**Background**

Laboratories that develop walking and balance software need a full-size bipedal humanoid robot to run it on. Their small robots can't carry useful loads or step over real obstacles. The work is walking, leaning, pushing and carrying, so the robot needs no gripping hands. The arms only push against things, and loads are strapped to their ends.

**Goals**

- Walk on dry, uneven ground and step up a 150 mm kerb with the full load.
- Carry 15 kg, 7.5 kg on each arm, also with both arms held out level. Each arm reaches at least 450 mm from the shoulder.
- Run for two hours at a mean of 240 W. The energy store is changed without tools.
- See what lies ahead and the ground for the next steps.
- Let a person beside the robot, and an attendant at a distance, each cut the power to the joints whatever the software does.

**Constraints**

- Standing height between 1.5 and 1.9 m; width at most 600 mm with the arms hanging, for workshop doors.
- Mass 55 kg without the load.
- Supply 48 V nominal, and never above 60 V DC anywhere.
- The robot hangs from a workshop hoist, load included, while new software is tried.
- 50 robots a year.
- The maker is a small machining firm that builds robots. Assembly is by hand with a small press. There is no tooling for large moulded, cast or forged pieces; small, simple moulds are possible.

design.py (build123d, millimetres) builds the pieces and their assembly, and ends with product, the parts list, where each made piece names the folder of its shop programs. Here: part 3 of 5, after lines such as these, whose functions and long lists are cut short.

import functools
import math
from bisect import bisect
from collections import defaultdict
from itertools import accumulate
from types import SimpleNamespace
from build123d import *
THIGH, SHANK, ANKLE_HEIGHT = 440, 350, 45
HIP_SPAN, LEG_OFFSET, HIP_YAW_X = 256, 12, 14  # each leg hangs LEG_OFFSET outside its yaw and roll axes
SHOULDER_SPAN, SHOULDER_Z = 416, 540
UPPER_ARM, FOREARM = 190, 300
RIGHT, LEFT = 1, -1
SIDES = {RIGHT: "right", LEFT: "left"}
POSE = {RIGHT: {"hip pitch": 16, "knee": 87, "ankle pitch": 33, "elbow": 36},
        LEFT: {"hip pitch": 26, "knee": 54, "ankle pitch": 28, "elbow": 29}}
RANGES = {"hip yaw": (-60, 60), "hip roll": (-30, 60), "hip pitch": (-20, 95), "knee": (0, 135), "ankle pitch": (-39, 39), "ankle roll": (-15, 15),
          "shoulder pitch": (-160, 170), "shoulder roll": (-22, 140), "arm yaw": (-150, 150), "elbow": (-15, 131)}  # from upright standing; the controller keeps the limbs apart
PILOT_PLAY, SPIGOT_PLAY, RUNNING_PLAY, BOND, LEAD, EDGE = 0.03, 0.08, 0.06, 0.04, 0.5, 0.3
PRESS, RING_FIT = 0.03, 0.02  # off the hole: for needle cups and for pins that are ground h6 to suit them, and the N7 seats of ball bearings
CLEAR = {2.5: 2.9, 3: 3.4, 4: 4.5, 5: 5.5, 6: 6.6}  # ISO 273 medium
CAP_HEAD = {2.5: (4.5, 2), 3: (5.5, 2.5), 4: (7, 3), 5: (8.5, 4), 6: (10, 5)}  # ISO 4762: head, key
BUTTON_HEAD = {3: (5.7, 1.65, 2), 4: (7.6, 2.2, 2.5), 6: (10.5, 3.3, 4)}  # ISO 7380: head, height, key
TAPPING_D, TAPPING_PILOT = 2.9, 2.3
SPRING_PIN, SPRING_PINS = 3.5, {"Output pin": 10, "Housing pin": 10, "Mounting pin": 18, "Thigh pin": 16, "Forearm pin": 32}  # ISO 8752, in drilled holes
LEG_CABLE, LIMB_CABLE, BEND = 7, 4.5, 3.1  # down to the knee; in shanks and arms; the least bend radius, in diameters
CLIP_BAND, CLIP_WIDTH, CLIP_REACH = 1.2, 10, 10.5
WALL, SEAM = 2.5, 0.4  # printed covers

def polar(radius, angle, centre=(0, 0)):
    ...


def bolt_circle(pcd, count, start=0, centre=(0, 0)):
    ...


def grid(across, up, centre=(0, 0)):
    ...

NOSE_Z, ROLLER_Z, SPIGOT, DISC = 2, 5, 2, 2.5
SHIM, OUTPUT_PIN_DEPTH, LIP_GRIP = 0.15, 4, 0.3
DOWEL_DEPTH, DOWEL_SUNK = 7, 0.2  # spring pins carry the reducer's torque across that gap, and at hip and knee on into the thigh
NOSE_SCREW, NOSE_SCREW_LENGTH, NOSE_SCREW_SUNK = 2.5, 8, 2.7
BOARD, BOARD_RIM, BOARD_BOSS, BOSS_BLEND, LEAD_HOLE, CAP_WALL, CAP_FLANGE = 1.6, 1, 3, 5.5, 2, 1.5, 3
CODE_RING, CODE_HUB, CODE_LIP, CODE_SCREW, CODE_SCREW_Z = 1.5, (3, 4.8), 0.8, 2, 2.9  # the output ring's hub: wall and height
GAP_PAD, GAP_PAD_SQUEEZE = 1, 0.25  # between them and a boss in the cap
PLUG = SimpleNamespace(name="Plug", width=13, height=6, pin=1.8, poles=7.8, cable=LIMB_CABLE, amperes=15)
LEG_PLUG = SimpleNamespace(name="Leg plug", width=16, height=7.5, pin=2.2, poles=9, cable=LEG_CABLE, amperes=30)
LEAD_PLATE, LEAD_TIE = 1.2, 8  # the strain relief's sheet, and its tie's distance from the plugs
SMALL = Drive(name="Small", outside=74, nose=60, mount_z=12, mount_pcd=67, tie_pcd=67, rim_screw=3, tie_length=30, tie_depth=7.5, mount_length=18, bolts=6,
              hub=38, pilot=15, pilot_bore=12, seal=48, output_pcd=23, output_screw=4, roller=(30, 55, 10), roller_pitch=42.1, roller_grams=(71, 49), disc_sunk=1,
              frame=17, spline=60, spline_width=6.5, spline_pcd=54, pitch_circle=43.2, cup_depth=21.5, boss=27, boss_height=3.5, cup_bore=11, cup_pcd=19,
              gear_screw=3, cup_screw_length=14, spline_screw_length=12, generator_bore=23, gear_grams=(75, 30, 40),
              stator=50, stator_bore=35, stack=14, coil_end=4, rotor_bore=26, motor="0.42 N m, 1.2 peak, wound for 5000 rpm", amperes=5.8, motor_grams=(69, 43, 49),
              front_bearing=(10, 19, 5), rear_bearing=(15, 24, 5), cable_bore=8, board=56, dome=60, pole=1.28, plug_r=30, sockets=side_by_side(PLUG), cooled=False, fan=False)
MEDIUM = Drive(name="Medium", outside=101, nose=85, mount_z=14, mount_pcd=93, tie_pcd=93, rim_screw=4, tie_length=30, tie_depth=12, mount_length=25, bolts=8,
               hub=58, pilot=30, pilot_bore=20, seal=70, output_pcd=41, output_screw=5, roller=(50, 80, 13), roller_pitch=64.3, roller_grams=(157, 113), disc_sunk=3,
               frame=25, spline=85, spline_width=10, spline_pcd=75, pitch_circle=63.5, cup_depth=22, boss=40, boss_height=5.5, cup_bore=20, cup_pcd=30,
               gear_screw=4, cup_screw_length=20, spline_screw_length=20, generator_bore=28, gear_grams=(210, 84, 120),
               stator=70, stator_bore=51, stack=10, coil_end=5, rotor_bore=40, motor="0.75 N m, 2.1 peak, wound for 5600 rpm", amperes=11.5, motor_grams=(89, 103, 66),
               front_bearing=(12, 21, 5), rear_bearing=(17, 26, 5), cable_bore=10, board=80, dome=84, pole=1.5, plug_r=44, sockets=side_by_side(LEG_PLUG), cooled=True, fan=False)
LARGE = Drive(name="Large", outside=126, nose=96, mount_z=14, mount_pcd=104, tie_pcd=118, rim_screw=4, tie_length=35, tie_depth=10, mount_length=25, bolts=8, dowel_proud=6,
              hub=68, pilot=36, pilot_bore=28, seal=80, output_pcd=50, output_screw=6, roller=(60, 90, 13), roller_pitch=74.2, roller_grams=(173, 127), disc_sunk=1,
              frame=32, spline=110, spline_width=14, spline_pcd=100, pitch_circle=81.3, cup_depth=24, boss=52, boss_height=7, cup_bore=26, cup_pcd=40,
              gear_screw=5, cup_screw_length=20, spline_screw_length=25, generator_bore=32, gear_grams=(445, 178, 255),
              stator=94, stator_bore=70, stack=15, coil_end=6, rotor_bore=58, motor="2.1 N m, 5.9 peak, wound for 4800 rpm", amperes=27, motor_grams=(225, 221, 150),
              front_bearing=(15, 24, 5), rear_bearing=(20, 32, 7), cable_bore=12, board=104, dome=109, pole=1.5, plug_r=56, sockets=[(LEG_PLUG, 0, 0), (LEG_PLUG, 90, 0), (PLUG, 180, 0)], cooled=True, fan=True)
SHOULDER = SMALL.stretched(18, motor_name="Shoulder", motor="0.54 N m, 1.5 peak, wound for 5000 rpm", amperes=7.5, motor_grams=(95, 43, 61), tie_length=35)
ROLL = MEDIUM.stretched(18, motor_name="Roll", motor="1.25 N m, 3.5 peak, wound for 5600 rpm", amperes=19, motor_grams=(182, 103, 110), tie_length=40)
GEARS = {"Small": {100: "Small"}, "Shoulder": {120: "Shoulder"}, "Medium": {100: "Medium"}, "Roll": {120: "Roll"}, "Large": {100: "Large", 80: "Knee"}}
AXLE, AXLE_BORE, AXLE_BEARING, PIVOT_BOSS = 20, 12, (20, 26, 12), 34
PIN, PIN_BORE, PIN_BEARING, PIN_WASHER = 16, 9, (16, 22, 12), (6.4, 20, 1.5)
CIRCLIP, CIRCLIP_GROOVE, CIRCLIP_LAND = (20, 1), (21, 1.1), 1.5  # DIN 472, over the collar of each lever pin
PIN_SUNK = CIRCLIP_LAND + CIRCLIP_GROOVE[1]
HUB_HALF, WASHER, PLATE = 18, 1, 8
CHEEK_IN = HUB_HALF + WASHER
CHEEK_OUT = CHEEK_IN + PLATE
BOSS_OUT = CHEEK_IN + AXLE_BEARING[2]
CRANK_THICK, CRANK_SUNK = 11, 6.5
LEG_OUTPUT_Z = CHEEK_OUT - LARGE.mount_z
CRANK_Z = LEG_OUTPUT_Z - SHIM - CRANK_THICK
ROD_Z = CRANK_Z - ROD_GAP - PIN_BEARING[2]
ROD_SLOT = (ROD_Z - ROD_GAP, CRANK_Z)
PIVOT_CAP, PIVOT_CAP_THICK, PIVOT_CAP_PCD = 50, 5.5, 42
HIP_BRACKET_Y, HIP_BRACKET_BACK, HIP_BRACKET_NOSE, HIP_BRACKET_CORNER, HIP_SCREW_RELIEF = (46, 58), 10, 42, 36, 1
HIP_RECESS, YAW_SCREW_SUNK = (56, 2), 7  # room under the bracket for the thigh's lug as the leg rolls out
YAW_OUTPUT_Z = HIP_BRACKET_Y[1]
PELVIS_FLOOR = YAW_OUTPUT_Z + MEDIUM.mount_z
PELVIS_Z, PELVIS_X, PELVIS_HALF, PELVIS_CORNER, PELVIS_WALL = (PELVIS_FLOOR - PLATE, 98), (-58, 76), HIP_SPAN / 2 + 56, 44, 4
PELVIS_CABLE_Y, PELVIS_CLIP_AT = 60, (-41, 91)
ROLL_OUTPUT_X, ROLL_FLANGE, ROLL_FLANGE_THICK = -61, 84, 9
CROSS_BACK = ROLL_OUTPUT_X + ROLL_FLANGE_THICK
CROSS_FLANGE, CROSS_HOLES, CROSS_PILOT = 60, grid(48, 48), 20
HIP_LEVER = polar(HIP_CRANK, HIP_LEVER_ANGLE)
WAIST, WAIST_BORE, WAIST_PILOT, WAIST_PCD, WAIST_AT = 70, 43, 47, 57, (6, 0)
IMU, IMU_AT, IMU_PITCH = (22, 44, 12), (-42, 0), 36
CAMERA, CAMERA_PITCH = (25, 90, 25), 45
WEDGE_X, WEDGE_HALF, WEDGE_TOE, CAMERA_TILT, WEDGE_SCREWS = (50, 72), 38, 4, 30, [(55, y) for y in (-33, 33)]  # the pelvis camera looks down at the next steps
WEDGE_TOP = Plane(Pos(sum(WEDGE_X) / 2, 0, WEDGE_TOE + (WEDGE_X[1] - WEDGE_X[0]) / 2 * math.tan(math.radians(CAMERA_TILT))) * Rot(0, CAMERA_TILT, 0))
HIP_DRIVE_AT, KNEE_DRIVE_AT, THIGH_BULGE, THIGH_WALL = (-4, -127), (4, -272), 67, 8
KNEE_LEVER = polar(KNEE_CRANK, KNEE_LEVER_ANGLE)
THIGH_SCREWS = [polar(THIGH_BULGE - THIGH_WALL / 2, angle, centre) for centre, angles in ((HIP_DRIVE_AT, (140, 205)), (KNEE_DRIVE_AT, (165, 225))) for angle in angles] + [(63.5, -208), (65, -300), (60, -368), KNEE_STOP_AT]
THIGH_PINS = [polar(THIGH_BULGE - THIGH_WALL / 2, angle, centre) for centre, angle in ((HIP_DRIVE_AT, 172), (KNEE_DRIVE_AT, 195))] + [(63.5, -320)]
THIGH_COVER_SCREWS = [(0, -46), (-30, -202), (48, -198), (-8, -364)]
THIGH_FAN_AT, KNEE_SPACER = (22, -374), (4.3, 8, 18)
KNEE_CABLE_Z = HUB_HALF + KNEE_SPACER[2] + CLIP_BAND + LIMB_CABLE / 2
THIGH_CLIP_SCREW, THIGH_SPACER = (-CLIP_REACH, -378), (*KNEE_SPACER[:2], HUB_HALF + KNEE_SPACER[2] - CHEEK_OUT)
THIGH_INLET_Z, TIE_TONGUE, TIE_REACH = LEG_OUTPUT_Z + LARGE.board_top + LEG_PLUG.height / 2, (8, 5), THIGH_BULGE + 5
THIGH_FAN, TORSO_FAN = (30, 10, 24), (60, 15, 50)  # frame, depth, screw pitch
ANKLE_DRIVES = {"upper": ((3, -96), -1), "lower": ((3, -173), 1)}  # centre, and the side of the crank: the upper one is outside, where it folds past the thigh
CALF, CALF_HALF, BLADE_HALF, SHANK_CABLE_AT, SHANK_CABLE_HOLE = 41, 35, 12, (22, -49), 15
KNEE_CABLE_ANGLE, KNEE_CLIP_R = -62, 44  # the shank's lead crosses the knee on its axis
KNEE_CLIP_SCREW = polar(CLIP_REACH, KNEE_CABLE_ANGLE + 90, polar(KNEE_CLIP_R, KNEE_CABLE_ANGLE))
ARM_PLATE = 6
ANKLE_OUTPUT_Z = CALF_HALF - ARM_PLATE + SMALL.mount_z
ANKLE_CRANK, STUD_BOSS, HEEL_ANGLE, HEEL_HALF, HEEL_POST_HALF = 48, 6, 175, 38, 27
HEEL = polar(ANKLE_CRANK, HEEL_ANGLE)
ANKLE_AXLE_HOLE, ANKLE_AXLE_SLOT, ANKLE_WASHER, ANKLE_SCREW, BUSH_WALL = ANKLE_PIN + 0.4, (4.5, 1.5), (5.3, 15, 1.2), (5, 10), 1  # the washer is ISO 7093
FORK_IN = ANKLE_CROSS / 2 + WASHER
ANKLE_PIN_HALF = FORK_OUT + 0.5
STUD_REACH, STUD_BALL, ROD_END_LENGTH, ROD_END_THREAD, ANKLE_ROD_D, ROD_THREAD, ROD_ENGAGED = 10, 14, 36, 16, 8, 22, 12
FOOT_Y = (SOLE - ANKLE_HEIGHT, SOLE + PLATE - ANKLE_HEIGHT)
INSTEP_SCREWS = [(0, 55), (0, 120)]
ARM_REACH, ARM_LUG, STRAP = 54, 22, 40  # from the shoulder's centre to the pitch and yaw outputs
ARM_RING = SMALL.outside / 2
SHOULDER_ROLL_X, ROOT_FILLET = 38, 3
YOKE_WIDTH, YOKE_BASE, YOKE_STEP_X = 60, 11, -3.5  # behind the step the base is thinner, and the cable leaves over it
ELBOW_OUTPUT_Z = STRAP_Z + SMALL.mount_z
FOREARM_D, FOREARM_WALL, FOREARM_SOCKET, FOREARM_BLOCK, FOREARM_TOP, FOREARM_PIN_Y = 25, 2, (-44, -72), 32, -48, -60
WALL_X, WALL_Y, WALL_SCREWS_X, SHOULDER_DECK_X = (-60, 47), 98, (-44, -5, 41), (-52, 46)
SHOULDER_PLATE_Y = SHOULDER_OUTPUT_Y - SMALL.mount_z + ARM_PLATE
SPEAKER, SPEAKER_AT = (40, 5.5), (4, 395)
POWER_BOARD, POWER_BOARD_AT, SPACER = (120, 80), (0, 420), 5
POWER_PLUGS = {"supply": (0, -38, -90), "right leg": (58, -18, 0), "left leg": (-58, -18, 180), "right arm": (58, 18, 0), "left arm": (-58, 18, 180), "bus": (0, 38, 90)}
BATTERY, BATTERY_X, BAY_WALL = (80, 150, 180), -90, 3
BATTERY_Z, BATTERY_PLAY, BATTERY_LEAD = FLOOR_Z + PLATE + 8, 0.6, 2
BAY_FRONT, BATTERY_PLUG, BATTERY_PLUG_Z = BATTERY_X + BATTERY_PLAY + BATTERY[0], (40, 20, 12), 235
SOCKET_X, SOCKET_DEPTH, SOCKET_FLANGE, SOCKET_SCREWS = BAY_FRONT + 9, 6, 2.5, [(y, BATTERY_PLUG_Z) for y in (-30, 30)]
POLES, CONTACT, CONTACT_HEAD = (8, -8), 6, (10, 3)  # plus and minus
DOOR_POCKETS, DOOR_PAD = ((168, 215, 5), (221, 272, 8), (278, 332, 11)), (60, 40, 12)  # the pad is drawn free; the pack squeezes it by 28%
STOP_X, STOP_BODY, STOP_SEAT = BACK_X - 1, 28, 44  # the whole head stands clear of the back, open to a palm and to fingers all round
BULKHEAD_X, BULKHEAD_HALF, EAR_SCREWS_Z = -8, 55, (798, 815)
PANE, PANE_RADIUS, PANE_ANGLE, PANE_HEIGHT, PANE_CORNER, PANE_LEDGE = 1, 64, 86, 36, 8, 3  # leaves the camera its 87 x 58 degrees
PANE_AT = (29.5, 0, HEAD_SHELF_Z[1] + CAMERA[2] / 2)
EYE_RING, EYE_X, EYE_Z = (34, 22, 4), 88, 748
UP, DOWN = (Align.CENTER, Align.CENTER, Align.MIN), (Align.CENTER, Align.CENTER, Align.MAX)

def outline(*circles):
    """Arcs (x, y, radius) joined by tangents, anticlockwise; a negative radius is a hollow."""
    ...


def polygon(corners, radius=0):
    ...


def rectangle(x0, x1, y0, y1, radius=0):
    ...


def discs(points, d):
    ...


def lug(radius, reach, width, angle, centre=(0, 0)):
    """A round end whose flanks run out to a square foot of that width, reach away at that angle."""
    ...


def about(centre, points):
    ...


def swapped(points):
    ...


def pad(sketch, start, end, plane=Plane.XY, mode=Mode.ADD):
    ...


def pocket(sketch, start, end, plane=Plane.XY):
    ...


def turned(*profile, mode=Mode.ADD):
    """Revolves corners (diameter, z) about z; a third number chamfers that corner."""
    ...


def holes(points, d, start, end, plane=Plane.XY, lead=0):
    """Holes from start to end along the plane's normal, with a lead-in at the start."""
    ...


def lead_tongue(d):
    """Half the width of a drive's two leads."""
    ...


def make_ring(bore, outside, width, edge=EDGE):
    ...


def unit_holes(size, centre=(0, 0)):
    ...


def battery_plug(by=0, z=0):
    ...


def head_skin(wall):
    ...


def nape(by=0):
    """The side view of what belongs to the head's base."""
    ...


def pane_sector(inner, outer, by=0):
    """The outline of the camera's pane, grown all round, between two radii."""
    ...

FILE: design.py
def make_visor():
    ears, beyond = [(BULKHEAD_X, z) for z in EAR_SCREWS_Z], PANE_RADIUS + 8
    ledge, rebate, opening = (Pos(PANE_AT) * pane_sector(PANE_RADIUS - depth, beyond, by) for depth, by in ((2, 2), (0, SEAM), (4, -PANE_LEDGE)))
    with BuildPart() as room:
        add(head_skin(WALL))
        add(ledge, mode=Mode.SUBTRACT)
        pocket(discs([(0, EYE_Z)], EYE_RING[0] + 6), EYE_X - WALL, 110, Plane.YZ)
        for side in SIDES:
            pocket(discs(ears, 11), side * BULKHEAD_HALF, side * 100, Plane.XZ)
    with BuildPart() as visor:
        add(head_skin(0))
        add(room.part, mode=Mode.SUBTRACT)
        pocket(nape(SEAM), -100, 100, Plane.XZ)
        add([rebate, opening], mode=Mode.SUBTRACT)
        holes([(0, EYE_Z)], EYE_RING[0] + 0.4, 110, EYE_X, Plane.YZ)
        holes([(0, EYE_Z + 14)], 4, 110, 80, Plane.YZ)
        for side in SIDES:
            holes(ears, CLEAR[3], side * 100, side * BULKHEAD_HALF, Plane.XZ)
            holes(ears, 6.5, side * 100, side * (BULKHEAD_HALF + PLATE), Plane.XZ)
    return visor.part


# ---------------------------------------------------------------- other bought pieces

def key_socket(across, top, depth):
    pocket(polygon(bolt_circle(across / math.cos(math.pi / 6), 6)), top - depth, top)


def make_cap_screw(d, length):
    head, key = CAP_HEAD[d]
    with BuildPart() as screw:
        turned((0, -length), (d, -length, 0.12 * d), (d, 0), (head, 0), (head, d, 0.1 * d), (0, d))
        key_socket(key, d, 0.55 * d)
    return screw.part


def make_button_screw(d, length):
    head, height, key = BUTTON_HEAD[d]
    with BuildPart() as screw:
        turned((0, -length), (d, -length, 0.12 * d), (d, 0), (head, 0), (head, 0.15 * height), (0.9 * head, 0.45 * height), (0.55 * head, height), (0, height))
        key_socket(key, height, 0.6 * height)
    return screw.part


def make_set_screw(d, length):
    with BuildPart() as screw:
        turned((0, -length), (d, -length, 0.2 * d), (d, 0, 0.1 * d), (0, 0))
        key_socket(0.45 * d, 0, 0.6 * d)
    return screw.part


def make_tapping_screw(d, length):
    with BuildPart() as screw:
        turned((0, -length), (0.6, -length), (d, 0.8 * d - length), (d, 0), (5.5, 0), (5.5, 2.4, 1), (0, 2.4))
        key_socket(2, 2.4, 1.4)
    return screw.part


def make_thumb_screw(d, length):
    with BuildPart() as screw:  # DIN 464
        turned((0, -length), (d, -length, LEAD), (d, 0), (8, 0), (8, 6), (16, 6, EDGE), (16, 9.5, EDGE), (0, 9.5))
    return screw.part


def make_nut(d, across, height):
    with BuildPart() as nut:
        pad(polygon(bolt_circle(across / math.cos(math.pi / 6), 6)), 0, height)
        holes([(0, 0)], d, height, 0)
    return nut.part


def make_spring_pin(length):
    outside = SPRING_PIN + PRESS
    with BuildPart() as pin:  # as driven in; it is 3.9 across when free
        turned((outside - 1.5, 0), (outside, 0, EDGE), (outside, length, EDGE), (outside - 1.5, length))
        pocket(rectangle(0, outside, -0.15, 0.15), 0, length)
    return pin.part


def make_cable_clip(d):
    middle = d / 2 + CLIP_BAND
    with BuildPart() as clip:  # the cable runs along y; drawn closed
        pad(discs([(0, middle)], 2 * middle), -CLIP_WIDTH / 2, CLIP_WIDTH / 2, Plane.XZ)
        pad(lug(CLIP_WIDTH / 2, CLIP_REACH, CLIP_WIDTH, 180, (CLIP_REACH, 0)), 0, 2 * CLIP_BAND)
        holes([(0, middle)], d, -CLIP_WIDTH, CLIP_WIDTH, Plane.XZ)
        holes([(CLIP_REACH, 0)], 4.4, 2 * CLIP_BAND, 0)
    return clip.part


def tie_round(bundle):
    """Drawn tight round arcs: the cables, which run along z, and the tongue on their -x side."""
    back = min(x - r for x, _, r in bundle)
    with BuildPart() as tie:
        pad(outline(*[(x, y, r + 1) for x, y, r in bundle]), -1.8, 1.8)
        pad(polygon(grid(4, 5, (back - 2.5, 0))), -2.8, 2.8)
        pocket(outline(*bundle), -3, 3)
    return tie.part


def make_cable_tie():
    width, thick = TIE_TONGUE
    return tie_round([(0, 0, LEG_CABLE / 2), *[(2 - LEG_CABLE / 2 - thick, way * (width / 2 - 2), 2) for way in (1, -1)]])


def make_lead_tie(d):
    (plug, _, offset), tongue = d.sockets[0], lead_tongue(d)
    rise = d.board_top + plug.height / 2 - d.cap_z - CAP_FLANGE
    return tie_round([(rise, -offset, plug.cable / 2), (rise, offset, plug.cable / 2), *[(LEAD_PLATE / 2, way * tongue, LEAD_PLATE / 2) for way in (1, -1)]])


def make_insert(d, length):
    with BuildPart() as insert:
        turned((d, -length), (d + 1, -length), (d + 1, 0), (d, 0))
    return insert.part


def make_needle_bearing(bore, outside, width):
    return make_ring(bore + RUNNING_PLAY, outside, width, LEAD)


def make_dust_cap():
    with BuildPart() as cap:
        turned((0, 0), (PIVOT_BOSS - 2, 0), (PIVOT_BOSS - 2, 0.8, LEAD), (0, 0.8))
    return cap.part


def make_thrust_washer():
    return make_ring(AXLE + 0.3, 35, WASHER - RUNNING_PLAY, 0.1)


def make_circlip():
    outer, back, lug, gap, eye, eye_angle = CIRCLIP_GROOVE[0] / 2, 2.3, 4.2, 5, 2, 32
    with BuildPart() as circlip:
        with BuildSketch():
            Circle(outer)
            with Locations((0.2 * back, 0)):
                Circle(outer - 0.8 * back, mode=Mode.SUBTRACT)  # the ring thins toward its lugs
            with PolarLocations(outer, 2, -eye_angle, 2 * eye_angle, endpoint=True):
                Rectangle(2 * lug, gap)
            Circle(outer, mode=Mode.INTERSECT)
            Rectangle(2 * outer, gap, align=(Align.MIN, Align.CENTER), mode=Mode.SUBTRACT)
            with PolarLocations(outer - lug + eye, 2, -eye_angle, 2 * eye_angle, endpoint=True):
                Circle(eye / 2, mode=Mode.SUBTRACT)  # for the pliers
        extrude(amount=CIRCLIP[1])
    return circlip.part


def make_ankle_bush(bore):
    outside, length = bore + 2 * BUSH_WALL, WASHER + PLATE
    with BuildPart() as bush:
        turned((bore + RUNNING_PLAY, 0, EDGE), (bore + 8, 0), (bore + 8, WASHER), (outside, WASHER), (outside, length, EDGE), (bore + RUNNING_PLAY, length, EDGE))
    return bush.part


def make_rod_end():
    with BuildPart() as end:  # the stud lies along x, the rod along z
        pad(discs([(0, 0)], 22), -4, 4, Plane.YZ)
        turned((0, 9), (8, 9), (12.5, 16), (12.5, ROD_END_LENGTH), (0, ROD_END_LENGTH))
        pad(polygon(bolt_circle(15, 6, 30)), ROD_END_LENGTH - 5, ROD_END_LENGTH)
        holes([(0, 0)], ANKLE_ROD_D, ROD_END_LENGTH, ROD_END_LENGTH - ROD_END_THREAD)
        Sphere(STUD_BALL / 2 + 0.03, rotation=(0, 90, 0), mode=Mode.SUBTRACT)
    return end.part


def make_ball_stud():
    with BuildPart() as stud:
        Sphere(STUD_BALL / 2)
        pocket(discs([(0, 0)], STUD_BALL), -STUD_BALL, -5.5)
        turned((0, 0), (6.5, 0), (6.5, STUD_REACH), (8, STUD_REACH), (8, STUD_REACH + PLATE, LEAD), (0, STUD_REACH + PLATE))
        pad(polygon(bolt_circle(12.7, 6)), STUD_REACH - 2.5, STUD_REACH)
    return stud.part


def make_lifting_eye():
    with BuildPart() as bolt:  # DIN 580 M8
        turned((0, -13), (8, -13, 0.75), (8, 0), (20, 0), (20, 2.7), (5, 6), (0, 6))
        with Locations(Location((0, 0, 18.5), (90, 0, 0))):
            Torus(14, 4)
    return bolt.part


def make_fan(size, depth, pitch):
    with BuildPart() as fan:  # frame and impeller in one
        pad(polygon(grid(size, size), 3), 0, depth)
        holes([(0, 0)], size - 2.5, depth, 0)
        holes(grid(pitch, pitch), CLEAR[3], depth, 0)
        Cylinder(size / 4, depth - 1, align=UP)
        with PolarLocations(0.36 * size, 3, 45):
            Box(0.3 * size, 2, 1, align=UP)
        with Locations((0, 0, depth / 2 + 0.5)), PolarLocations(0.32 * size, 7):
            Box(0.22 * size, 0.2 * size, 0.8, rotation=(40, 0, 0))
    return fan.part


def make_depth_camera():
    depth, width, height = CAMERA
    with BuildPart() as camera:
        pad(rectangle(-width / 2, width / 2, 0, height, 10), -depth / 2, depth / 2, Plane.YZ)
        holes([(y, height / 2) for y in (-28, -8, 12, 28)], 9, depth / 2, depth / 2 - 1, Plane.YZ)
        holes(bolt_circle(CAMERA_PITCH, 2, 90), 3, 0, 6)
    return camera.part


def make_inertial_unit():
    with BuildPart() as unit:
        pad(polygon(grid(*IMU[:2]), 3), 0, 3)
        pad(polygon(grid(IMU[0], IMU[1] - 16), 2), 3, IMU[2])
        holes(bolt_circle(IMU_PITCH, 2, 90), CLEAR[3], 3, 0)
    return unit.part


def make_computer(size):
    width, height, depth = size
    with BuildPart() as computer:
        pad(polygon(grid(width, height), 3), 0, 5)
        pad(polygon(grid(width - 18, height - 4), 2), 5, depth)
        with Locations((0, 0, depth)), GridLocations(6, 0, 13, 1):
            Box(4, height, 12, align=DOWN, mode=Mode.SUBTRACT)  # the heat sink's fins
        holes(unit_holes(size), CLEAR[3], 5, 0)
    return computer.part


def make_switchgear(size):
    width, height, depth = size
    with BuildPart() as unit:
        pad(polygon(grid(width, height), 4), 0, 3)
        pad(polygon(grid(width - 16, height), 6), 3, depth)
        holes(bolt_circle(width - 8, 2), CLEAR[3], 3, 0)
    return unit.part


def make_battery():
    depth, width, height = BATTERY
    with BuildPart() as pack:
        pad(rectangle(-width / 2, width / 2, 0, height, 5), 0, depth, Plane.YZ)
        chamfer(pack.edges().group_by(Axis.X)[-1], BATTERY_LEAD)
        pocket(polygon(grid(80, 25, (0, BATTERY_PLUG_Z - BATTERY_Z)), 8), 0, 14, Plane.YZ)  # the grip, in line with the plug
        pad(battery_plug(0, BATTERY_PLUG_Z - BATTERY_Z), depth, depth + BATTERY_PLUG[2], Plane.YZ)
        chamfer(pack.edges().group_by(Axis.X)[-1], 1)
        holes([(y, BATTERY_PLUG_Z - BATTERY_Z) for y in POLES], CONTACT, depth + BATTERY_PLUG[2], depth + 1, Plane.YZ)
    return pack.part


def make_battery_socket():
    mouth, screws = BAY_FRONT + 1 - SOCKET_X, [(y, 0) for y, _ in SOCKET_SCREWS]
    with BuildPart() as socket:
        pad(battery_plug(2.5), mouth, SOCKET_DEPTH)
        pad(outline(*[(*p, 5) for p in screws]), 0, SOCKET_FLANGE)
        pocket(battery_plug(BATTERY_PLAY), mouth, mouth + BATTERY_PLUG[2] - 0.5)
        holes(screws, CLEAR[3], SOCKET_FLANGE, 0)
        holes([(y, 0) for y in POLES], CONTACT, SOCKET_DEPTH, 0)
    return socket.part


def make_battery_contact():
    with BuildPart() as contact:
        turned((0, -12), (CONTACT, -12, 1), (CONTACT, 0), (CONTACT_HEAD[0], 0), (*CONTACT_HEAD, EDGE), (0, CONTACT_HEAD[1]))
    return contact.part


def make_door_pad():
    with BuildPart() as foam:
        pad(polygon(grid(*DOOR_PAD[:2]), 3), 0, DOOR_PAD[2])
    return foam.part


def make_speaker():
    with BuildPart() as speaker:
        turned((0, 0), (18, 0), (20, 2), (SPEAKER[0], 3), SPEAKER, (SPEAKER[0] - 4, SPEAKER[1]), (12, 4), (0, 4.5))
    return speaker.part


def make_stop_button():
    with BuildPart() as button:
        turned((0, -STOP_BODY), (16, -STOP_BODY), (16, 0), (20, 0), (20, 5), (12, 5), (12, 13), (30, 13, 1), (30, 27, 4), (0, 27))
    return button.part


# ---------------------------------------------------------------- where everything goes

X, Y, Z = Vector(1, 0, 0), Vector(0, 1, 0), Vector(0, 0, 1)
STANCE = POSE[LEFT]
HIP_HEIGHT = ANKLE_HEIGHT + polar(THIGH, STANCE["hip pitch"])[0] + polar(SHANK, STANCE["hip pitch"] - STANCE["knee"])[0]
PLACES, BODIES, PIECES = defaultdict(list), defaultdict(list, trunk=[]), {}
JOINS, JOINTS, LOOPS, COUPLES, DRIVES, CABLES, TOOLS = [], [], [], [], [], [], []


class Link:
    """A body, and a frame that is fixed in it."""

    def __init__(self, body, frame):
        self.body, self.frame = body, frame

    def at(self, origin=(0, 0, 0), z=Z, x=None, body=None):
        return Link(body or self.body, self.frame * Plane(origin, x_dir=x if x is not None else (Y if abs(z.X) > 0.9 else X), z_dir=z).location)

    def swung(self, centre, angle, body=None):
        return Link(body or self.body, self.frame * Pos(*centre) * Rot(0, 0, angle))

    def point(self, *local):
        return [round(v, 4) for v in (self.frame * Pos(*local)).position]

    def way(self, direction):
        return [round(v, 6) for v in (self.frame * Pos(direction)).position - self.frame.position]


TRUNK = Link("trunk", Pos(0, 0, HIP_HEIGHT))


def put(piece, *links):
    names = []
    for link in links:
        PLACES[piece].append(link.frame)
        names.append(f"{piece}-{len(PLACES[piece])}")
        BODIES[link.body].append(names[-1])
    return names


def step(names, link, direction=Z, travel=60):
    return {"put": names, "from": link.way(direction), "travel": travel}

def group(name, steps, link, direction=Z, travel=60):
    return [{"group": name, "steps": steps}, step([f"@{name}"], link, direction, travel)]


def join(names, onto, how):
    JOINS.extend([name, onto[0], how] for name in names)


def screws(face, points, d, length, standard="ISO4762"):
    """Screws whose heads bear on the xy plane of a frame, and the step that drives them."""
    size = f"{d}x{length}" if standard == "TAPPING" else f"M{d}x{length}"
    piece = {"ISO4762": "Cap screw ", "ISO7380": "Button screw ", "TAPPING": "Tapping screw "}[standard] + size
    PIECES[piece] = {"bought": f"{standard} {size}", "finish": "blackened steel"}
    return step(put(piece, *[face.at((*p, 0)) for p in points]), face, Z, length + 10)


def hinge(name, on, moves, axis, side=None):
    joint = {"name": f"{SIDES[side]} {name}" if side else name, "type": "hinge", "on": on.body, "moves": moves.body, "at": moves.point(0, 0, 0), "axis": moves.way(axis)}
    if side:
        joint["range"] = [end - POSE[side].get(name, 0) for end in RANGES[name]]
    JOINTS.append(joint)
    return joint


class Module:
    """One drive in its place: its housing on one link, its output on another. end: the socket that closes the bus; tied: its leads flex, and have a strain relief."""

    def __init__(self, d, joint, case, output, ratio=100, end=None, tied=False):
        self.d, self.case, self.output, name, size = d, case, output, joint["name"], d.name
        gear = GEARS[d.motor_name][ratio]
        rotor = case.at(body=f"{name} rotor")
        nose, gear_housing, motor_housing, stator, windings, seal = (put(d.piece(n), case) for n in ("nose", "gear housing", "motor housing", "stator", "windings", "output seal"))
        cap = put(f"{size} drive cap", case.at(Z * d.stretch))
        hub, disc, tube = (put(d.piece(n), output) for n in ("output hub", "clamp disc", "cable tube"))
        shaft, magnets = put(d.piece("rotor shaft"), rotor), put(d.piece("rotor"), rotor)
        spline, cup, generator = put(f"{gear} circular spline", case), put(f"{gear} flexspline", output), put(f"{gear} wave generator", rotor)

        def bearing(kind, z, *links):
            return [put(f"{size} {kind} {ring} ring", link.at(Z * z))[0] for ring, link in zip(("outer", "inner"), links)]

        # The roller bearing's rings are clamped, and the front inner ring slides up to its shim; the other three rings are pressed
        roller, front, rear = bearing("roller bearing", ROLLER_Z, case, output), bearing("front bearing", d.spline_z, rotor, output), bearing("rear bearing", d.rear_bearing_z, case, rotor)
        rotor_shim = put(f"{size} rotor shim", output.at(Z * d.shim_z))
        shims = put(f"{size} friction shim", *[output.at(Z * z) for z in (d.hub_top, d.cup_z - SHIM)])
        pin = put("Output pin", *[output.at((*p, OUTPUT_PIN_DEPTH), -Z) for p in d.pin_holes])
        dowels = put("Mounting pin" if d.dowel_proud else "Housing pin", *[case.at((*p, d.mount_z - d.dowel_proud + DOWEL_SUNK), x=Vector(p)) for p in d.dowel_holes])
        motor_ring = put(f"{size} motor encoder ring", rotor.at((0, 0, d.motor_ring_z)))
        code = case.at(Z * d.output_ring_z, x=-Y, body=output.body)
        output_ring, set_screw = put(f"{size} output encoder ring", code), put("Set screw", code.at((d.code_hub / 2, 0, CODE_SCREW_Z), X))
        board = put(f"{size} driver board", case.at((0, 0, d.board_z)))
        self.mouths = [case.swung((0, 0), angle).at((d.plug_r, offset, d.board_top)) for _, angle, offset in d.sockets]
        plugs = [put("End plug" if k == end else plug.name, mouth)[0] for k, ((plug, *_), mouth) in enumerate(zip(d.sockets, self.mouths))]
        for part, onto, how in ((seal, nose, "press"), (front[:1], shaft, "press"), (rear[:1], motor_housing, "press"), (rear[1:], shaft, "press"), (pin, hub, "press"),
                                (dowels, nose, "press"), (dowels, gear_housing, "press"),
                                (generator, shaft, "glue"), (magnets, shaft, "glue"), (stator, motor_housing, "glue"), (motor_ring, shaft, "glue"), (windings, board, "solder"),
                                (plugs, board, "solder")):  # only the socket is soldered; the plug, which pulls out, is one piece with it
            join(part, onto, how)
        flange = case.at(Z * (d.cap_z + CAP_FLANGE))
        closing = [screws(flange, d.tie_holes[1:-1] if tied else d.tie_holes, d.rim_screw, d.tie_length)]
        if tied:
            plate, tie = put(f"{size} lead plate", flange), put(f"{size} lead tie", flange.at(X * (d.plug_r + LEAD_TIE), X, Z))
            join(tie, plate, "tie")
            closing += [step(plate, case), screws(flange.at(Z * LEAD_PLATE), [d.tie_holes[0], d.tie_holes[-1]], d.rim_screw, d.tie_length)]
            self.tied = {"put": tie, "in_place": "tied"}
        parts, capping = [step(plugs, case)], [step(cap, case)]
        if d.cooled:
            switches = put("Power transistor", *[case.at((*p, d.board_top)) for p in d.transistors])
            filler = put("Gap pad", case.at((d.bridge_x, 0, d.sink_z - GAP_PAD)))
            join(switches, board, "solder")
            join(filler, cap, "glue")
            parts, capping = [step(switches, case), *parts], group(f"{name} cap", [{"put": cap}, step(filler, case, -Z)], case)
        far = d.length
        self.steps = group(f"{name} drive", [
            {"put": nose}, step(roller, case), step(seal, case, -Z), step(hub, case, -Z), step(pin, case, -Z),
            step(shims[:1], case), step(disc, case), step(shims[1:], case), step(gear_housing, case),
            screws(case.at(Z * (d.mount_z + NOSE_SCREW_SUNK), -Z, -X), d.nose_holes, NOSE_SCREW, NOSE_SCREW_LENGTH), step(dowels, case, -Z), step(cup, case), step(tube, case, Z, far),
            screws(output.at((0, 0, d.tube_flange_z + DISC)), d.cup_holes, d.gear_screw, d.cup_screw_length),
            step(spline, case), screws(case.at((0, 0, d.spline_top)), d.spline_holes, d.gear_screw, d.spline_screw_length), step(rotor_shim, case),
            *group(f"{name} motor", [{"put": motor_housing}, step(rear, case, -Z), step(stator + windings, case, -Z),
                                     *group(f"{name} rotor", [{"put": shaft}, step(front, case, -Z), step(generator, case, -Z), step(magnets, case)], case, -Z), step(motor_ring, case)], case),
            *group(f"{name} driver", [{"put": board}, *parts], case), screws(case.at((0, 0, d.board_top)), d.board_holes, 2.5, 6),
            step(output_ring, case), step(set_screw, code, X, 20), *capping, *closing], case, Z, far)
        spin = hinge(f"{name} rotor", case, rotor, Z)
        spin["axis"] = joint["axis"]
        COUPLES.append({"follows": spin["name"], "drive": name, "ratio": -ratio if case.body == joint["on"] else ratio, "between": generator + cup, "unit": True})
        self.motor, self.tube, self.pins, self.dowels = stator + magnets, tube, pin, dowels

    def mounted(self, plate, length=None):
        d = self.d
        return [*self.steps, screws(self.case.at((0, 0, d.mount_z - plate), -Z), d.mount_holes, d.rim_screw, length or d.mount_length)]

    def sleeve(self, piece="Cable sleeve"):
        """Lines the hollow shaft of a drive that a cable runs through."""
        copy = put(piece, self.output.at(-Z * SPIGOT))
        join(copy, self.tube, "glue")
        return step(copy, self.output, Z, 80)

    def bush(self, link_copy):
        """Lines the hole by which that cable leaves the link on the output."""
        copy = put("Cable bush", self.output.at(z=-Z))
        join(copy, link_copy, "glue")
        return step(copy, self.output, -Z, 10)

    def output_screws(self, link_copy, grip, length, points=None):
        """They draw the link home over the hub's two spring pins."""
        join(self.pins, link_copy, "press")
        return screws(self.output.at((0, 0, -grip), -Z), points or self.d.output_holes, self.d.output_screw, length)

    def lead(self, socket, out=0):
        """A point on the line along which a cable leaves a plug."""
        return self.mouths[socket], (out, 0, self.d.sockets[socket][0].height / 2)


# Rated and peak N m and degrees a second at the joint: motor x ratio x 0.7, within the reducer's average and peak limits.
# the hip has its full peak up to 73 degrees and the knee from 9 to 134; toward the ends it falls, never under rated.
# Both ankle drives turn both ankle axes, which share their torque; each is listed with one axis
RATINGS = {"hip yaw": (52, 147, 330), "hip roll": (105, 167, 280), "hip pitch": (137, 330, 285), "knee": (117, 186, 360), "ankle pitch": (58, 108, 300), "ankle roll": (58, 108, 300),
           "shoulder pitch": (45, 60, 250), "shoulder roll": (45, 60, 250), "arm yaw": (29, 54, 300), "elbow": (29, 54, 300)}


def drive(joint, module, **more):
    rated, peak, speed = RATINGS[joint["name"].partition(" ")[2]]
    DRIVES.append({"joint": joint["name"], "by": module.motor, "rated": rated, "peak": peak, "speed": speed, "brake": False, **more})


def cable(d, *corners, finish="black rubber"):
    """A cable along corners (link, point), bent at each with the least radius; a third entry gives a wider one."""
    spots = [Vector(link.point(*p)) for link, p, *_ in corners]
    ways = [(b - a).normalized() for a, b in zip(spots, spots[1:])]
    through = [(corners[0][0], spots[0], ways[0])]
    for (link, _, *wider), spot, before, after in zip(corners[1:], spots[1:], ways, ways[1:]):
        radius, half = wider[0] if wider else BEND * d, math.radians(before.get_angle(after)) / 2
        run = radius * math.tan(half)
        assert (spot - before * run - through[-1][1]).dot(before) > 0.05, f"no room for the bend at {spot}"
        middle = spot + (after - before).normalized() * (radius / math.cos(half) - radius)
        through += [(link, spot - before * run, before), (link, middle, (before + after).normalized()), (link, spot + after * run, after)]
    assert (spots[-1] - through[-1][1]).dot(ways[-1]) > 0.05, f"no room for the bend before {spots[-1]}"
    through.append((corners[-1][0], spots[-1], ways[-1]))
    CABLES.append({"d": d, "finish": finish, "through": [[link.body, [round(v, 2) for v in p], [round(v, 3) for v in w]] for link, p, w in through]})


def twin(apart, *corners):
    """The red and the black lead of a small load, side by side."""
    for way, finish in ((0.6, "red plastic"), (-0.6, "black plastic")):
        cable(1, *corners, finish=finish)
        for point in CABLES[-1]["through"]:
            point[1] = [round(v, 2) for v in Vector(point[1]) + apart * way]


POWER = TRUNK.at((WALL_X[1] - SPACER, *POWER_BOARD_AT), -X, -Y)
PELVIS_CAMERA = TRUNK.at(WEDGE_TOP.origin + Z * PELVIS_FLOOR, WEDGE_TOP.z_dir, WEDGE_TOP.x_dir)


def plug_size(name):
    return LEG_PLUG if name.endswith(("leg", "supply")) else PLUG


def plug_piece(name):
    return {"supply": "Supply plug", "bus": "Bus plug"}.get(name, plug_size(name).name)


def power_lead(name, out, across=0):
    *centre, angle = POWER_PLUGS[name]
    return POWER.swung(centre, angle), (out, across, BOARD + plug_size(name).height / 2)


def sockets(side):
    """A drive's pair of sockets, in an order that mirrors from one limb to the other."""
    return (0, 1)[::side]


def linkage(name, side, thigh, centre, lever_link, lever, lever_copy, ratio, heading):
    """A large drive in the thigh, its crank, and the rod to the lever of hip cross or shank: a parallelogram."""
    label, inward = f"{SIDES[side]} {name.lower()}", -Z * side
    turn = (thigh.frame.inverse() * lever_link.frame).orientation.Z + math.degrees(math.atan2(lever[1], lever[0]))
    crank = thigh.swung(centre, turn, f"{label} crank")
    eye = (math.hypot(*lever), 0)
    far = (crank.frame.inverse() * lever_link.frame * Pos(*lever)).position - Vector(eye)
    rod = crank.swung(eye, math.degrees(math.atan2(far.Y, far.X)), f"{label} rod")
    joint = hinge(f"{label} crank", thigh, crank, Z)
    hinge(f"{label} rod", crank, rod, Z)
    LOOPS.append({"between": [rod.body, lever_link.body], "at": lever_link.point(*lever, -side * (ROD_Z + PIN_BEARING[2] / 2)), "axis": thigh.way(Z)})
    module = Module(LARGE, joint, thigh.at((*centre, -side * LEG_OUTPUT_Z), inward, heading), crank.at(inward * LEG_OUTPUT_Z, inward), ratio)
    arm, bar = put(f"{name} crank", crank.at(inward * CRANK_Z, inward)), put(f"{name} rod", rod.at(inward * ROD_Z, inward))
    needles = put("Rod needle bearing", *[rod.at((x, 0, -side * ROD_Z), inward) for x in (0, far.length)])
    axle, lever_pin = put("Axle", lever_link.at(z=inward)), put("Lever pin", lever_link.at((*lever, 0), inward))
    circlip = put("Circlip", lever_link.at((*lever, -side * (HUB_HALF - PIN_SUNK)), inward))
    pin_end = crank.at((*eye, -side * ROD_SLOT[0]), -inward)
    join(needles, bar, "press")
    join(lever_pin + axle, lever_copy, "press")
    join(circlip, lever_copy, "snap")
    module.on_thigh = [*module.mounted(PLATE), step(put("Crank shim", module.output.at(-Z * SHIM)), thigh, -inward), step(arm, thigh, -inward), module.output_screws(arm, CRANK_THICK + SHIM - CRANK_SUNK, 16)]
    module.on_lever = [step(axle, thigh, inward), *group(rod.body, [{"put": bar}, step(needles, thigh, inward)], rod, -X, 90), step(lever_pin, thigh, inward, 40),
                       step(circlip, thigh, inward, 15), *[step(put("Thrust washer", lever_link.at(way * HUB_HALF, way)), thigh, way, 15) for way in (Z, -Z)]]
    module.pinned = [step(put("Rod washer", pin_end), pin_end, Z, 20), screws(pin_end.at(Z * PIN_WASHER[2]), [(0, 0)], 6, 10, "ISO7380")]
    return module


def ankle_linkage(which, side, shank, foot):
    """A small drive across the calf, its crank, and the rod with two studded rod ends to the heel."""
    (centre, way), label = ANKLE_DRIVES[which], f"{SIDES[side]} {which} ankle"
    out = -Z * (way * side)
    crank = shank.swung(centre, HEEL_ANGLE + POSE[side]["ankle pitch"], f"{label} crank")
    joint = hinge(crank.body, shank, crank, Z)
    module = Module(SMALL, joint, shank.at(Vector(centre) + out * ANKLE_OUTPUT_Z, -out, Vector(polar(1, 60))), crank.at(out * ANKLE_OUTPUT_Z, -out), end=sockets(side)[0] if which == "lower" else None)
    face = ANKLE_OUTPUT_Z + PLATE
    arm = put("Ankle crank", crank.at(out * face, -out))
    balls = [crank.at(X * ANKLE_CRANK + out * (face + STUD_BOSS + STUD_REACH), -out), foot.at(Vector(HEEL) + out * (HEEL_HALF + STUD_REACH), -out)]
    top, bottom = (ball.frame.position for ball in balls)
    down = (bottom - top).normalized()
    across = down.cross(Vector(shank.way(out))).cross(down)
    ends = [Link(f"{label} rod", Plane(p, x_dir=across, z_dir=along).location) for p, along in ((top, down), (bottom, -down))]
    studs, eyes = put("Rod end stud", *balls), put("Rod end", *ends)
    nuts = put("Lock nut", *[end.at(Z * ROD_END_LENGTH) for end in ends])
    bar = put(f"{which.capitalize()} ankle rod", ends[0].at(Z * (ROD_END_LENGTH - ROD_ENGAGED)))
    JOINTS.append({"name": f"{label} rod", "type": "ball", "on": crank.body, "moves": ends[0].body, "at": list(top), "axis": shank.way(Z), "range": {"tilt": [-20, 20], "lean": [-20, 20], "turn": [-90, 90]}})
    LOOPS.append({"between": [ends[0].body, foot.body], "type": "ball", "at": list(bottom), "axis": shank.way(Z)})
    rod_steps = [{"put": bar}, *[step(names, end, -Z, 30) for k, end in enumerate(ends) for names in ([nuts[k]], [eyes[k], studs[k]])]]
    module.linked = [step(arm, shank, out), module.output_screws(arm, PLATE - 4, 12), *group(f"{label} rod", rod_steps, shank, out, 30)]
    return module


def leg(side):
    """Places one leg and gives the steps that build it."""
    name, hand, pose, inward = SIDES[side], SIDES[side].capitalize(), POSE[side], -Z * side
    root = TRUNK.at((0, -side * HIP_SPAN / 2, 0), -Y)
    bracket, cross = root.at(body=f"{name} hip bracket"), root.at(-inward * LEG_OFFSET, body=f"{name} hip cross")
    roller = cross.at(inward * LEG_OFFSET)
    thigh = cross.swung((0, 0), pose["hip pitch"], f"{name} thigh")
    shank = thigh.swung((0, -THIGH), -pose["knee"], f"{name} shank")
    ankle = shank.swung((0, -SHANK), pose["ankle pitch"], f"{name} ankle cross")
    foot = ankle.at(body=f"{name} foot")
    yaw, roll = hinge("hip yaw", TRUNK, bracket.at(X * HIP_YAW_X), -Y * side, side), hinge("hip roll", bracket, roller, -X * side, side)
    pitch, knee = hinge("hip pitch", cross, thigh, Z, side), hinge("knee", thigh, shank, -Z, side)
    ankle_pitch, ankle_roll = hinge("ankle pitch", shank, ankle, Z, side), hinge("ankle roll", ankle, foot, -X * side, side)

    yaw_at, roll_at = (HIP_YAW_X, YAW_OUTPUT_Z, 0), X * ROLL_OUTPUT_X
    yaw_drive = Module(MEDIUM, yaw, root.at(yaw_at, Y, inward), bracket.at(yaw_at, Y))
    roll_drive = Module(ROLL, roll, bracket.at(roll_at, -X), roller.at(roll_at, -X), 120, tied=True)
    block, bone = put(f"{hand} hip cross", cross), put(f"{hand} shank", shank)
    hip_drive = linkage("Hip", side, thigh, HIP_DRIVE_AT, cross, HIP_LEVER, block, 100, -X if side == LEFT else -Y)
    knee_drive = linkage("Knee", side, thigh, KNEE_DRIVE_AT, shank, KNEE_LEVER, bone, 80, Y)
    upper, lower = (ankle_linkage(which, side, shank, foot) for which in ANKLE_DRIVES)
    for joint, module in ((yaw, yaw_drive), (roll, roll_drive), (pitch, hip_drive), (knee, knee_drive)):
        drive(joint, module)
    drive(ankle_pitch, upper, **{"with": ankle_roll["name"]})
    drive(ankle_roll, lower, **{"with": ankle_pitch["name"]})

    hanger, flange = put("Hip bracket", bracket), put("Roll flange", roller.at(roll_at, X))
    steps = [*yaw_drive.mounted(PLATE), step(hanger, root, -Y), yaw_drive.output_screws(hanger, YAW_OUTPUT_Z - HIP_BRACKET_Y[0] - YAW_SCREW_SUNK, 14),
             *roll_drive.mounted(HIP_BRACKET_BACK), step(flange, root, X, 150), roll_drive.output_screws(flange, ROLL_FLANGE_THICK - 5.5, 12),
             *group(cross.body, [{"put": block}, *hip_drive.on_lever], root, X, 150), *[{**screws(roller.at(X * (CROSS_BACK + PLATE), X), [p], 6, 18), "travel": 42} for p in CROSS_HOLES]]

    frame, plate = put(f"{hand} thigh frame", thigh), put(f"{hand} thigh plate", thigh)
    frame_needles, plate_needles = (put("Axle needle bearing", *[thigh.at(Y * y + way * CHEEK_IN, way) for y in (0, -THIGH)]) for way in (inward, -inward))
    join(frame_needles, frame, "press")
    join(plate_needles, plate, "press")

    def capped(piece, y, way):
        face = thigh.at(Y * y + way * CHEEK_OUT, way)
        return [step(put(piece, face), face, Z, 10), screws(face.at(Z * PIVOT_CAP_THICK), bolt_circle(PIVOT_CAP_PCD, 3), 3, 12, "ISO7380")]

    knee_cap = capped("Knee cap", -THIGH, -inward)
    dust_caps = put("Dust cap", thigh.at(-inward * BOSS_OUT, -inward), thigh.at(-Y * THIGH - inward * (CHEEK_OUT + PIVOT_CAP_THICK), -inward))
    join(dust_caps[:1], plate, "glue")
    join(dust_caps[1:], knee_cap[0]["put"], "glue")

    def thigh_screws(points, z, way, *screw):
        return screws(thigh.at(inward * z, way), [(x, y * way.Z) for x, y in points], *screw)

    def clipped(link, screw_at, angle, spacer, height, screw_length):
        """One of the two clips between which the shank's lead flexes at the knee."""
        top = link.at(Vector(screw_at) + inward * (HUB_HALF + KNEE_SPACER[2]), inward, Vector(polar(1, angle)))
        return [step(put(spacer, top.at(-Z * height)), top), step(put("Knee clip", top.at(-X * CLIP_REACH)), top), screws(top.at(Z * 2 * CLIP_BAND), [(0, 0)], 4, screw_length)]

    fan, cover = thigh.at((*THIGH_FAN_AT, -side * CHEEK_OUT), inward), put(f"{hand} thigh cover", thigh)
    dowels = put("Thigh pin", *[thigh.at((*p, side * CHEEK_OUT), inward) for p in THIGH_PINS])
    tie = put("Cable tie", thigh.at((HIP_DRIVE_AT[0] - TIE_REACH, HIP_DRIVE_AT[1], -side * THIGH_INLET_Z), -X, inward))
    for part, onto, how in ((dowels + hip_drive.dowels + knee_drive.dowels, frame, "press"), (dowels, plate, "press"), (tie, cover, "tie")):
        join(part, onto, how)
    steps += [{"group": thigh.body, "steps": [
        {"put": frame}, step(frame_needles, thigh, inward), *capped("Pivot cap", -THIGH, inward), *hip_drive.on_thigh, *knee_drive.on_thigh,
        step(put("Thigh fan", fan), fan), thigh_screws(grid(THIGH_FAN[2], THIGH_FAN[2], THIGH_FAN_AT)[::2], CHEEK_OUT + THIGH_FAN[1], inward, 3, 16),
        *clipped(thigh, THIGH_CLIP_SCREW, 180, "Thigh clip spacer", THIGH_SPACER[2], 18),
        step(cover, thigh, inward, 100), thigh_screws(THIGH_COVER_SCREWS, CHEEK_OUT + 3, inward, 3, 10, "ISO7380")]},  # the cover closes over the three leads, plugged in
        {"put": [f"@{thigh.body}"], "path": [thigh.way(inward * 14), thigh.way(-Y * 400)]}]

    sole_plate, spider = put("Foot", foot), put("Ankle cross", ankle)
    sole, instep = put("Sole", foot.at(-Y * ANKLE_HEIGHT, Y, Z)), foot.at(Y * FOOT_Y[1], Y)
    fork = shank.at(-Y * SHANK)
    bushes = [link.at(way * (FORK_IN - WASHER), way) for link, way in ((fork, Z), (fork, -Z), (foot, X), (foot, -X))]
    bush_copies = put("Ankle pitch bush", *bushes[:2]) + put("Ankle front bush", bushes[2]) + put("Ankle rear bush", bushes[3])
    bush_steps = [{"put": [copy], "path": [link.way(-Z * 12), foot.way(Y * 50) if link.body == foot.body else shank.way(-Y * 50)]} for copy, link in zip(bush_copies, bushes)]
    axle, pin, tip = put("Ankle axle", ankle.at(z=inward, x=Y)), put("Ankle pin", ankle.at(z=-X)), ankle.at(X * ANKLE_PIN_HALF, X)
    for part, onto, how in ((bush_copies[:2], bone, "press"), (bush_copies[2:], sole_plate, "press"), (axle + pin, spider, "press"), (sole, sole_plate, "glue")):
        join(part, onto, how)
    foot_steps = [step(spider, shank, -Y), step(axle, ankle, inward), *group(foot.body, [{"put": sole_plate}, step(sole, foot, -Y), *bush_steps[2:]], foot, -Y),
                  step(pin, ankle, -X, 100), step(put("Ankle washer", tip), tip, Z, 10), screws(tip.at(Z * ANKLE_WASHER[2]), [(0, 0)], *ANKLE_SCREW),
                  step(put("Instep", instep), instep, Z, 30), {**screws(instep.at(Z * 3), swapped(INSTEP_SCREWS), 3, 10, "ISO7380"), "travel": 45}]
    steps += [*hip_drive.pinned,
              {"group": shank.body, "steps": [{"put": bone}, *knee_drive.on_lever, *bush_steps[:2], *upper.mounted(ARM_PLATE), *lower.mounted(ARM_PLATE),
                                              *foot_steps, *upper.linked, *lower.linked]},
              step([f"@{shank.body}"], thigh, -inward, 120), *knee_drive.pinned,
              {"group": f"{name} thigh plate", "steps": [{"put": plate}, step(plate_needles, thigh, -inward), *knee_cap, step(dust_caps, thigh, -inward)]},
              step([f"@{name} thigh plate"], thigh, -inward, 25), step(dowels, thigh, -inward, 20), thigh_screws(THIGH_SCREWS, -CHEEK_OUT, -inward, 4, 16, "ISO7380"),
              *clipped(shank, KNEE_CLIP_SCREW, KNEE_CABLE_ANGLE + 90, "Clip spacer", KNEE_SPACER[2], 30), {"put": tie, "in_place": "tied"}, roll_drive.tied]

    (first, second), y, floor = sockets(side), -side * PELVIS_CABLE_Y, PELVIS_FLOOR + LEG_CABLE / 2 + CLIP_BAND
    inlet, low, calf = -side * THIGH_INLET_Z, -side * KNEE_CABLE_Z, side * (CALF_HALF + 9)
    cable(LEG_CABLE, power_lead(f"{name} leg", 0), power_lead(f"{name} leg", 29), (TRUNK, (14, y, 290), 60), (TRUNK, (14, y, 190), 60), yaw_drive.lead(second, 24), yaw_drive.lead(second))
    cable(LEG_CABLE, yaw_drive.lead(first), yaw_drive.lead(first, 24), (TRUNK, (6, y, floor)), (TRUNK, (PELVIS_CLIP_AT[0], y, floor)), (root, (PELVIS_CLIP_AT[0], floor, 0)), (root, (-86, floor, 0)),
          (bracket, (-90, floor, -side * 72), 25), (bracket, (-150, 88, -side * 72), 25), roll_drive.lead(second, 43), roll_drive.lead(second))  # the bow is the slack for hip yaw
    cable(LEG_CABLE, roll_drive.lead(first), roll_drive.lead(first, 35), (bracket, (-164, 74, -side * 56)), (cross, (-160, -50, -side * 100), 60), (thigh, (-204, -147, inlet), 28),
          (thigh, (-124, -167, inlet), 25), hip_drive.lead(second, 36), hip_drive.lead(second))  # the loop is the slack for hip roll and pitch
    cable(LEG_CABLE, hip_drive.lead(first), hip_drive.lead(first, 8), knee_drive.lead(0, 8), knee_drive.lead(0))  # both plugs are pressed down together
    cable(LIMB_CABLE, knee_drive.lead(2), knee_drive.lead(2, 18), (thigh, (0, -346, low)), (thigh, (0, -THIGH, low), 30),
          (shank, (*polar(68, KNEE_CABLE_ANGLE), low)), upper.lead(first, 3), upper.lead(first))
    cable(LIMB_CABLE, upper.lead(second), upper.lead(second, 20), (shank, (*SHANK_CABLE_AT, calf)), (shank, (39, -122, calf)), lower.lead(second, 8), lower.lead(second))
    over, level, edge = -side * (LEG_OUTPUT_Z + LARGE.board_top + 4), -side * (CHEEK_OUT + THIGH_FAN[1] / 2), THIGH_FAN_AT[1] + THIGH_FAN[0] / 2
    for pad_at, out, finish in zip(LARGE.fan_pads, (0, 1.3), ("red plastic", "black plastic")):  # from the 5 V pads, round the cap and down to the fan
        rim, x = [(*polar(58 + out, -90 - side * angle, KNEE_DRIVE_AT), over) for angle in (62, 34, 16)], THIGH_FAN_AT[0] - side * (8 - out)
        cable(1, *[(knee_drive.case, p) for p in ((*pad_at, LARGE.board_top), (*pad_at, LARGE.board_top + 4), (pad_at[0], -58 - out, LARGE.board_top + 4))],
              *[(thigh, p) for p in (*rim, (x, -348 - out, level), (x, edge, level))], finish=finish)
    return steps


def arm(side):
    """Places one arm; gives the steps that fit its pitch drive to the frame, and those that follow once the torso is closed."""
    name, out = SIDES[side], Z * side
    root = TRUNK.at((0, -side * SHOULDER_SPAN / 2, SHOULDER_Z), -Y)
    yoke, bracket, upper = (root.at(body=f"{name} {link}") for link in ("shoulder yoke", "shoulder bracket", "upper arm"))
    fore = upper.swung((0, -UPPER_ARM), POSE[side]["elbow"], f"{name} forearm")
    joints = [hinge("shoulder pitch", TRUNK, yoke, Z, side), hinge("shoulder roll", yoke, bracket, -X * side, side), hinge("arm yaw", bracket, upper, -Y * side, side), hinge("elbow", upper, fore, Z, side)]
    pitch_at, roll_at, yaw_at, elbow_at = -out * ARM_REACH, X * SHOULDER_ROLL_X, -Y * ARM_REACH, out * ELBOW_OUTPUT_Z
    frames = [(root.at(pitch_at, -out, -Y), yoke.at(pitch_at, -out, Y)), (yoke.at(roll_at, -X), bracket.at(roll_at, -X)),
              (upper.at(yaw_at, -Y, -X), bracket.at(yaw_at, -Y, Z)), (upper.at(elbow_at - Y * UPPER_ARM, -out, -X), fore.at(elbow_at, -out))]
    kinds = [(SHOULDER, dict(ratio=120)), (SHOULDER, dict(ratio=120, tied=True)), (SMALL, {}), (SMALL, dict(end=sockets(side)[1]))]
    pitch, roll, yaw, elbow = modules = [Module(d, joint, *ends, **words) for joint, ends, (d, words) in zip(joints, frames, kinds)]
    for joint, module in zip(joints, modules):
        drive(joint, module)
    plate = root.at(out * (SHOULDER_PLATE_Y - SHOULDER_SPAN / 2), out, X * side)
    inside = group(f"{name} shoulder", [{"put": put("Shoulder plate", plate)}, *pitch.mounted(ARM_PLATE), pitch.sleeve("Shoulder sleeve")], root, Y, 100)

    def either(link):
        return link.at(z=out, x=X * side)

    tube, ball = put("Forearm", fore.at(Y * FOREARM_TOP, -Y)), put("Hand ball", fore.at(-Y * FOREARM, Y))
    socket = put("Elbow bracket", either(fore))
    join(ball + socket, tube, "glue")
    TOOLS.append({"on": ball[0], "at": fore.point(0, -FOREARM, 0), "payload_kg": 7.5})  # 15 kg on both arms
    pin = put("Forearm pin", fore.at((-FOREARM_BLOCK / 2, FOREARM_PIN_Y, 0), X))
    join(socket + tube, pin, "press")
    first, second = put("Shoulder yoke", yoke.at(z=out)), put("Shoulder bracket", bracket)
    ahead, behind = ([p for p in SMALL.output_holes if (-side * p[1] > YOKE_STEP_X) == thick] for thick in (True, False))
    outside = [step(first, root, out), pitch.bush(first), pitch.output_screws(first, YOKE_BASE, 20, ahead), screws(pitch.output.at(-Z * PLATE, -Z), behind, SMALL.output_screw, 18),
               *roll.mounted(PLATE, 20),
               *group(upper.body, [{"put": put("Upper arm", either(upper))}, *yaw.mounted(ARM_PLATE), yaw.sleeve(), *elbow.mounted(ARM_PLATE),
                                   step(second, root, Y), yaw.bush(second), yaw.output_screws(second, PLATE, 18)], root, X, 100), roll.output_screws(second, PLATE, 18),
               *group(fore.body, [{"put": socket}, step(tube, fore, -Y), step(pin, fore, X), step(ball, fore, -Y)], root, out, 100),
               elbow.output_screws(socket, PLATE - 4, 12), roll.tied]

    # The two leads that pass a hollow shaft are threaded with their crimped contacts bare, which then latch into the plug
    (into, onward), gap, rear = sockets(side), ARM_RING + 2.8, SHOULDER_ROLL_X - SHOULDER.length
    cable(LIMB_CABLE, power_lead(f"{name} arm", 0), power_lead(f"{name} arm", 23), pitch.lead(onward, 36), pitch.lead(onward))
    cable(LIMB_CABLE, pitch.lead(into), pitch.lead(into, 16), (root, (-7, -46, -side * 168)), (root, (0, 0, -side * 168)), (yoke, (0, 0, -side * gap)), (yoke, (rear - 11, 0, -side * gap)),
          (yoke, (rear - 9, 55, -side * 36)), roll.lead(into, 25), roll.lead(into))
    cable(LIMB_CABLE, roll.lead(onward), roll.lead(onward, 25), (yoke, (rear - 22, 55, side * 30)), (bracket, (rear - 15, -gap, 0), 20), (bracket, (0, -gap, 0)), (upper, (0, gap - UPPER_ARM + 1, 0)),
          (upper, (-22, -154, -side * 28)), (upper, (-48, -155, -side * 28)), yaw.lead(into, 18), yaw.lead(into))
    cable(LIMB_CABLE, yaw.lead(onward), yaw.lead(onward, 19), elbow.lead(into, 19), elbow.lead(into))
    return inside, outside


def trunk_screws(points, level, way, *screw):
    """Screws into the trunk along one of its axes; points are in the other two coordinates, in the order x, y, z."""
    axis = [abs(v) for v in way].index(1)
    steps = [screws(TRUNK.at((*p[:axis], level, *p[axis:]), way), [(0, 0)], *screw) for p in points]
    return {**steps[0], "put": [s["put"][0] for s in steps]}


def fitted(piece, origin=(0, 0, 0), way=Z, z=Z, x=None, travel=100):
    return step(put(piece, TRUNK.at(origin, z, x)), TRUNK, way, travel)


def pelvis():
    floor, slope = TRUNK.at(Z * PELVIS_FLOOR), PELVIS_CAMERA
    clips = [(PELVIS_CLIP_AT[0], side * PELVIS_CLIP_AT[1]) for side in SIDES]
    return [{"put": put("Pelvis", TRUNK)},
            *[fitted("Cable clip", (*p, PELVIS_FLOOR)) for p in clips], trunk_screws(about((CLIP_REACH, 0), clips), PELVIS_FLOOR + 2 * CLIP_BAND, Z, 4, 10, "ISO7380"),
            fitted("Waist column", (*WAIST_AT, PELVIS_FLOOR)), trunk_screws(bolt_circle(WAIST_PCD, 6, 0, WAIST_AT), PELVIS_Z[0] + 2, -Z, 6, 20),
            fitted("Inertial unit", (*IMU_AT, PELVIS_FLOOR)), trunk_screws(bolt_circle(IMU_PITCH, 2, 90, IMU_AT), PELVIS_FLOOR + 3, Z, 3, 10, "ISO7380"),
            *group("pelvis camera", [{"put": put("Camera wedge", floor)}, step(put("Depth camera", slope), slope), screws(slope.at(-Z * 4, -Z), bolt_circle(CAMERA_PITCH, 2, 90), 3, 8, "ISO7380")], TRUNK),
            trunk_screws(WEDGE_SCREWS, PELVIS_Z[0], -Z, TAPPING_D, 16, "TAPPING")]
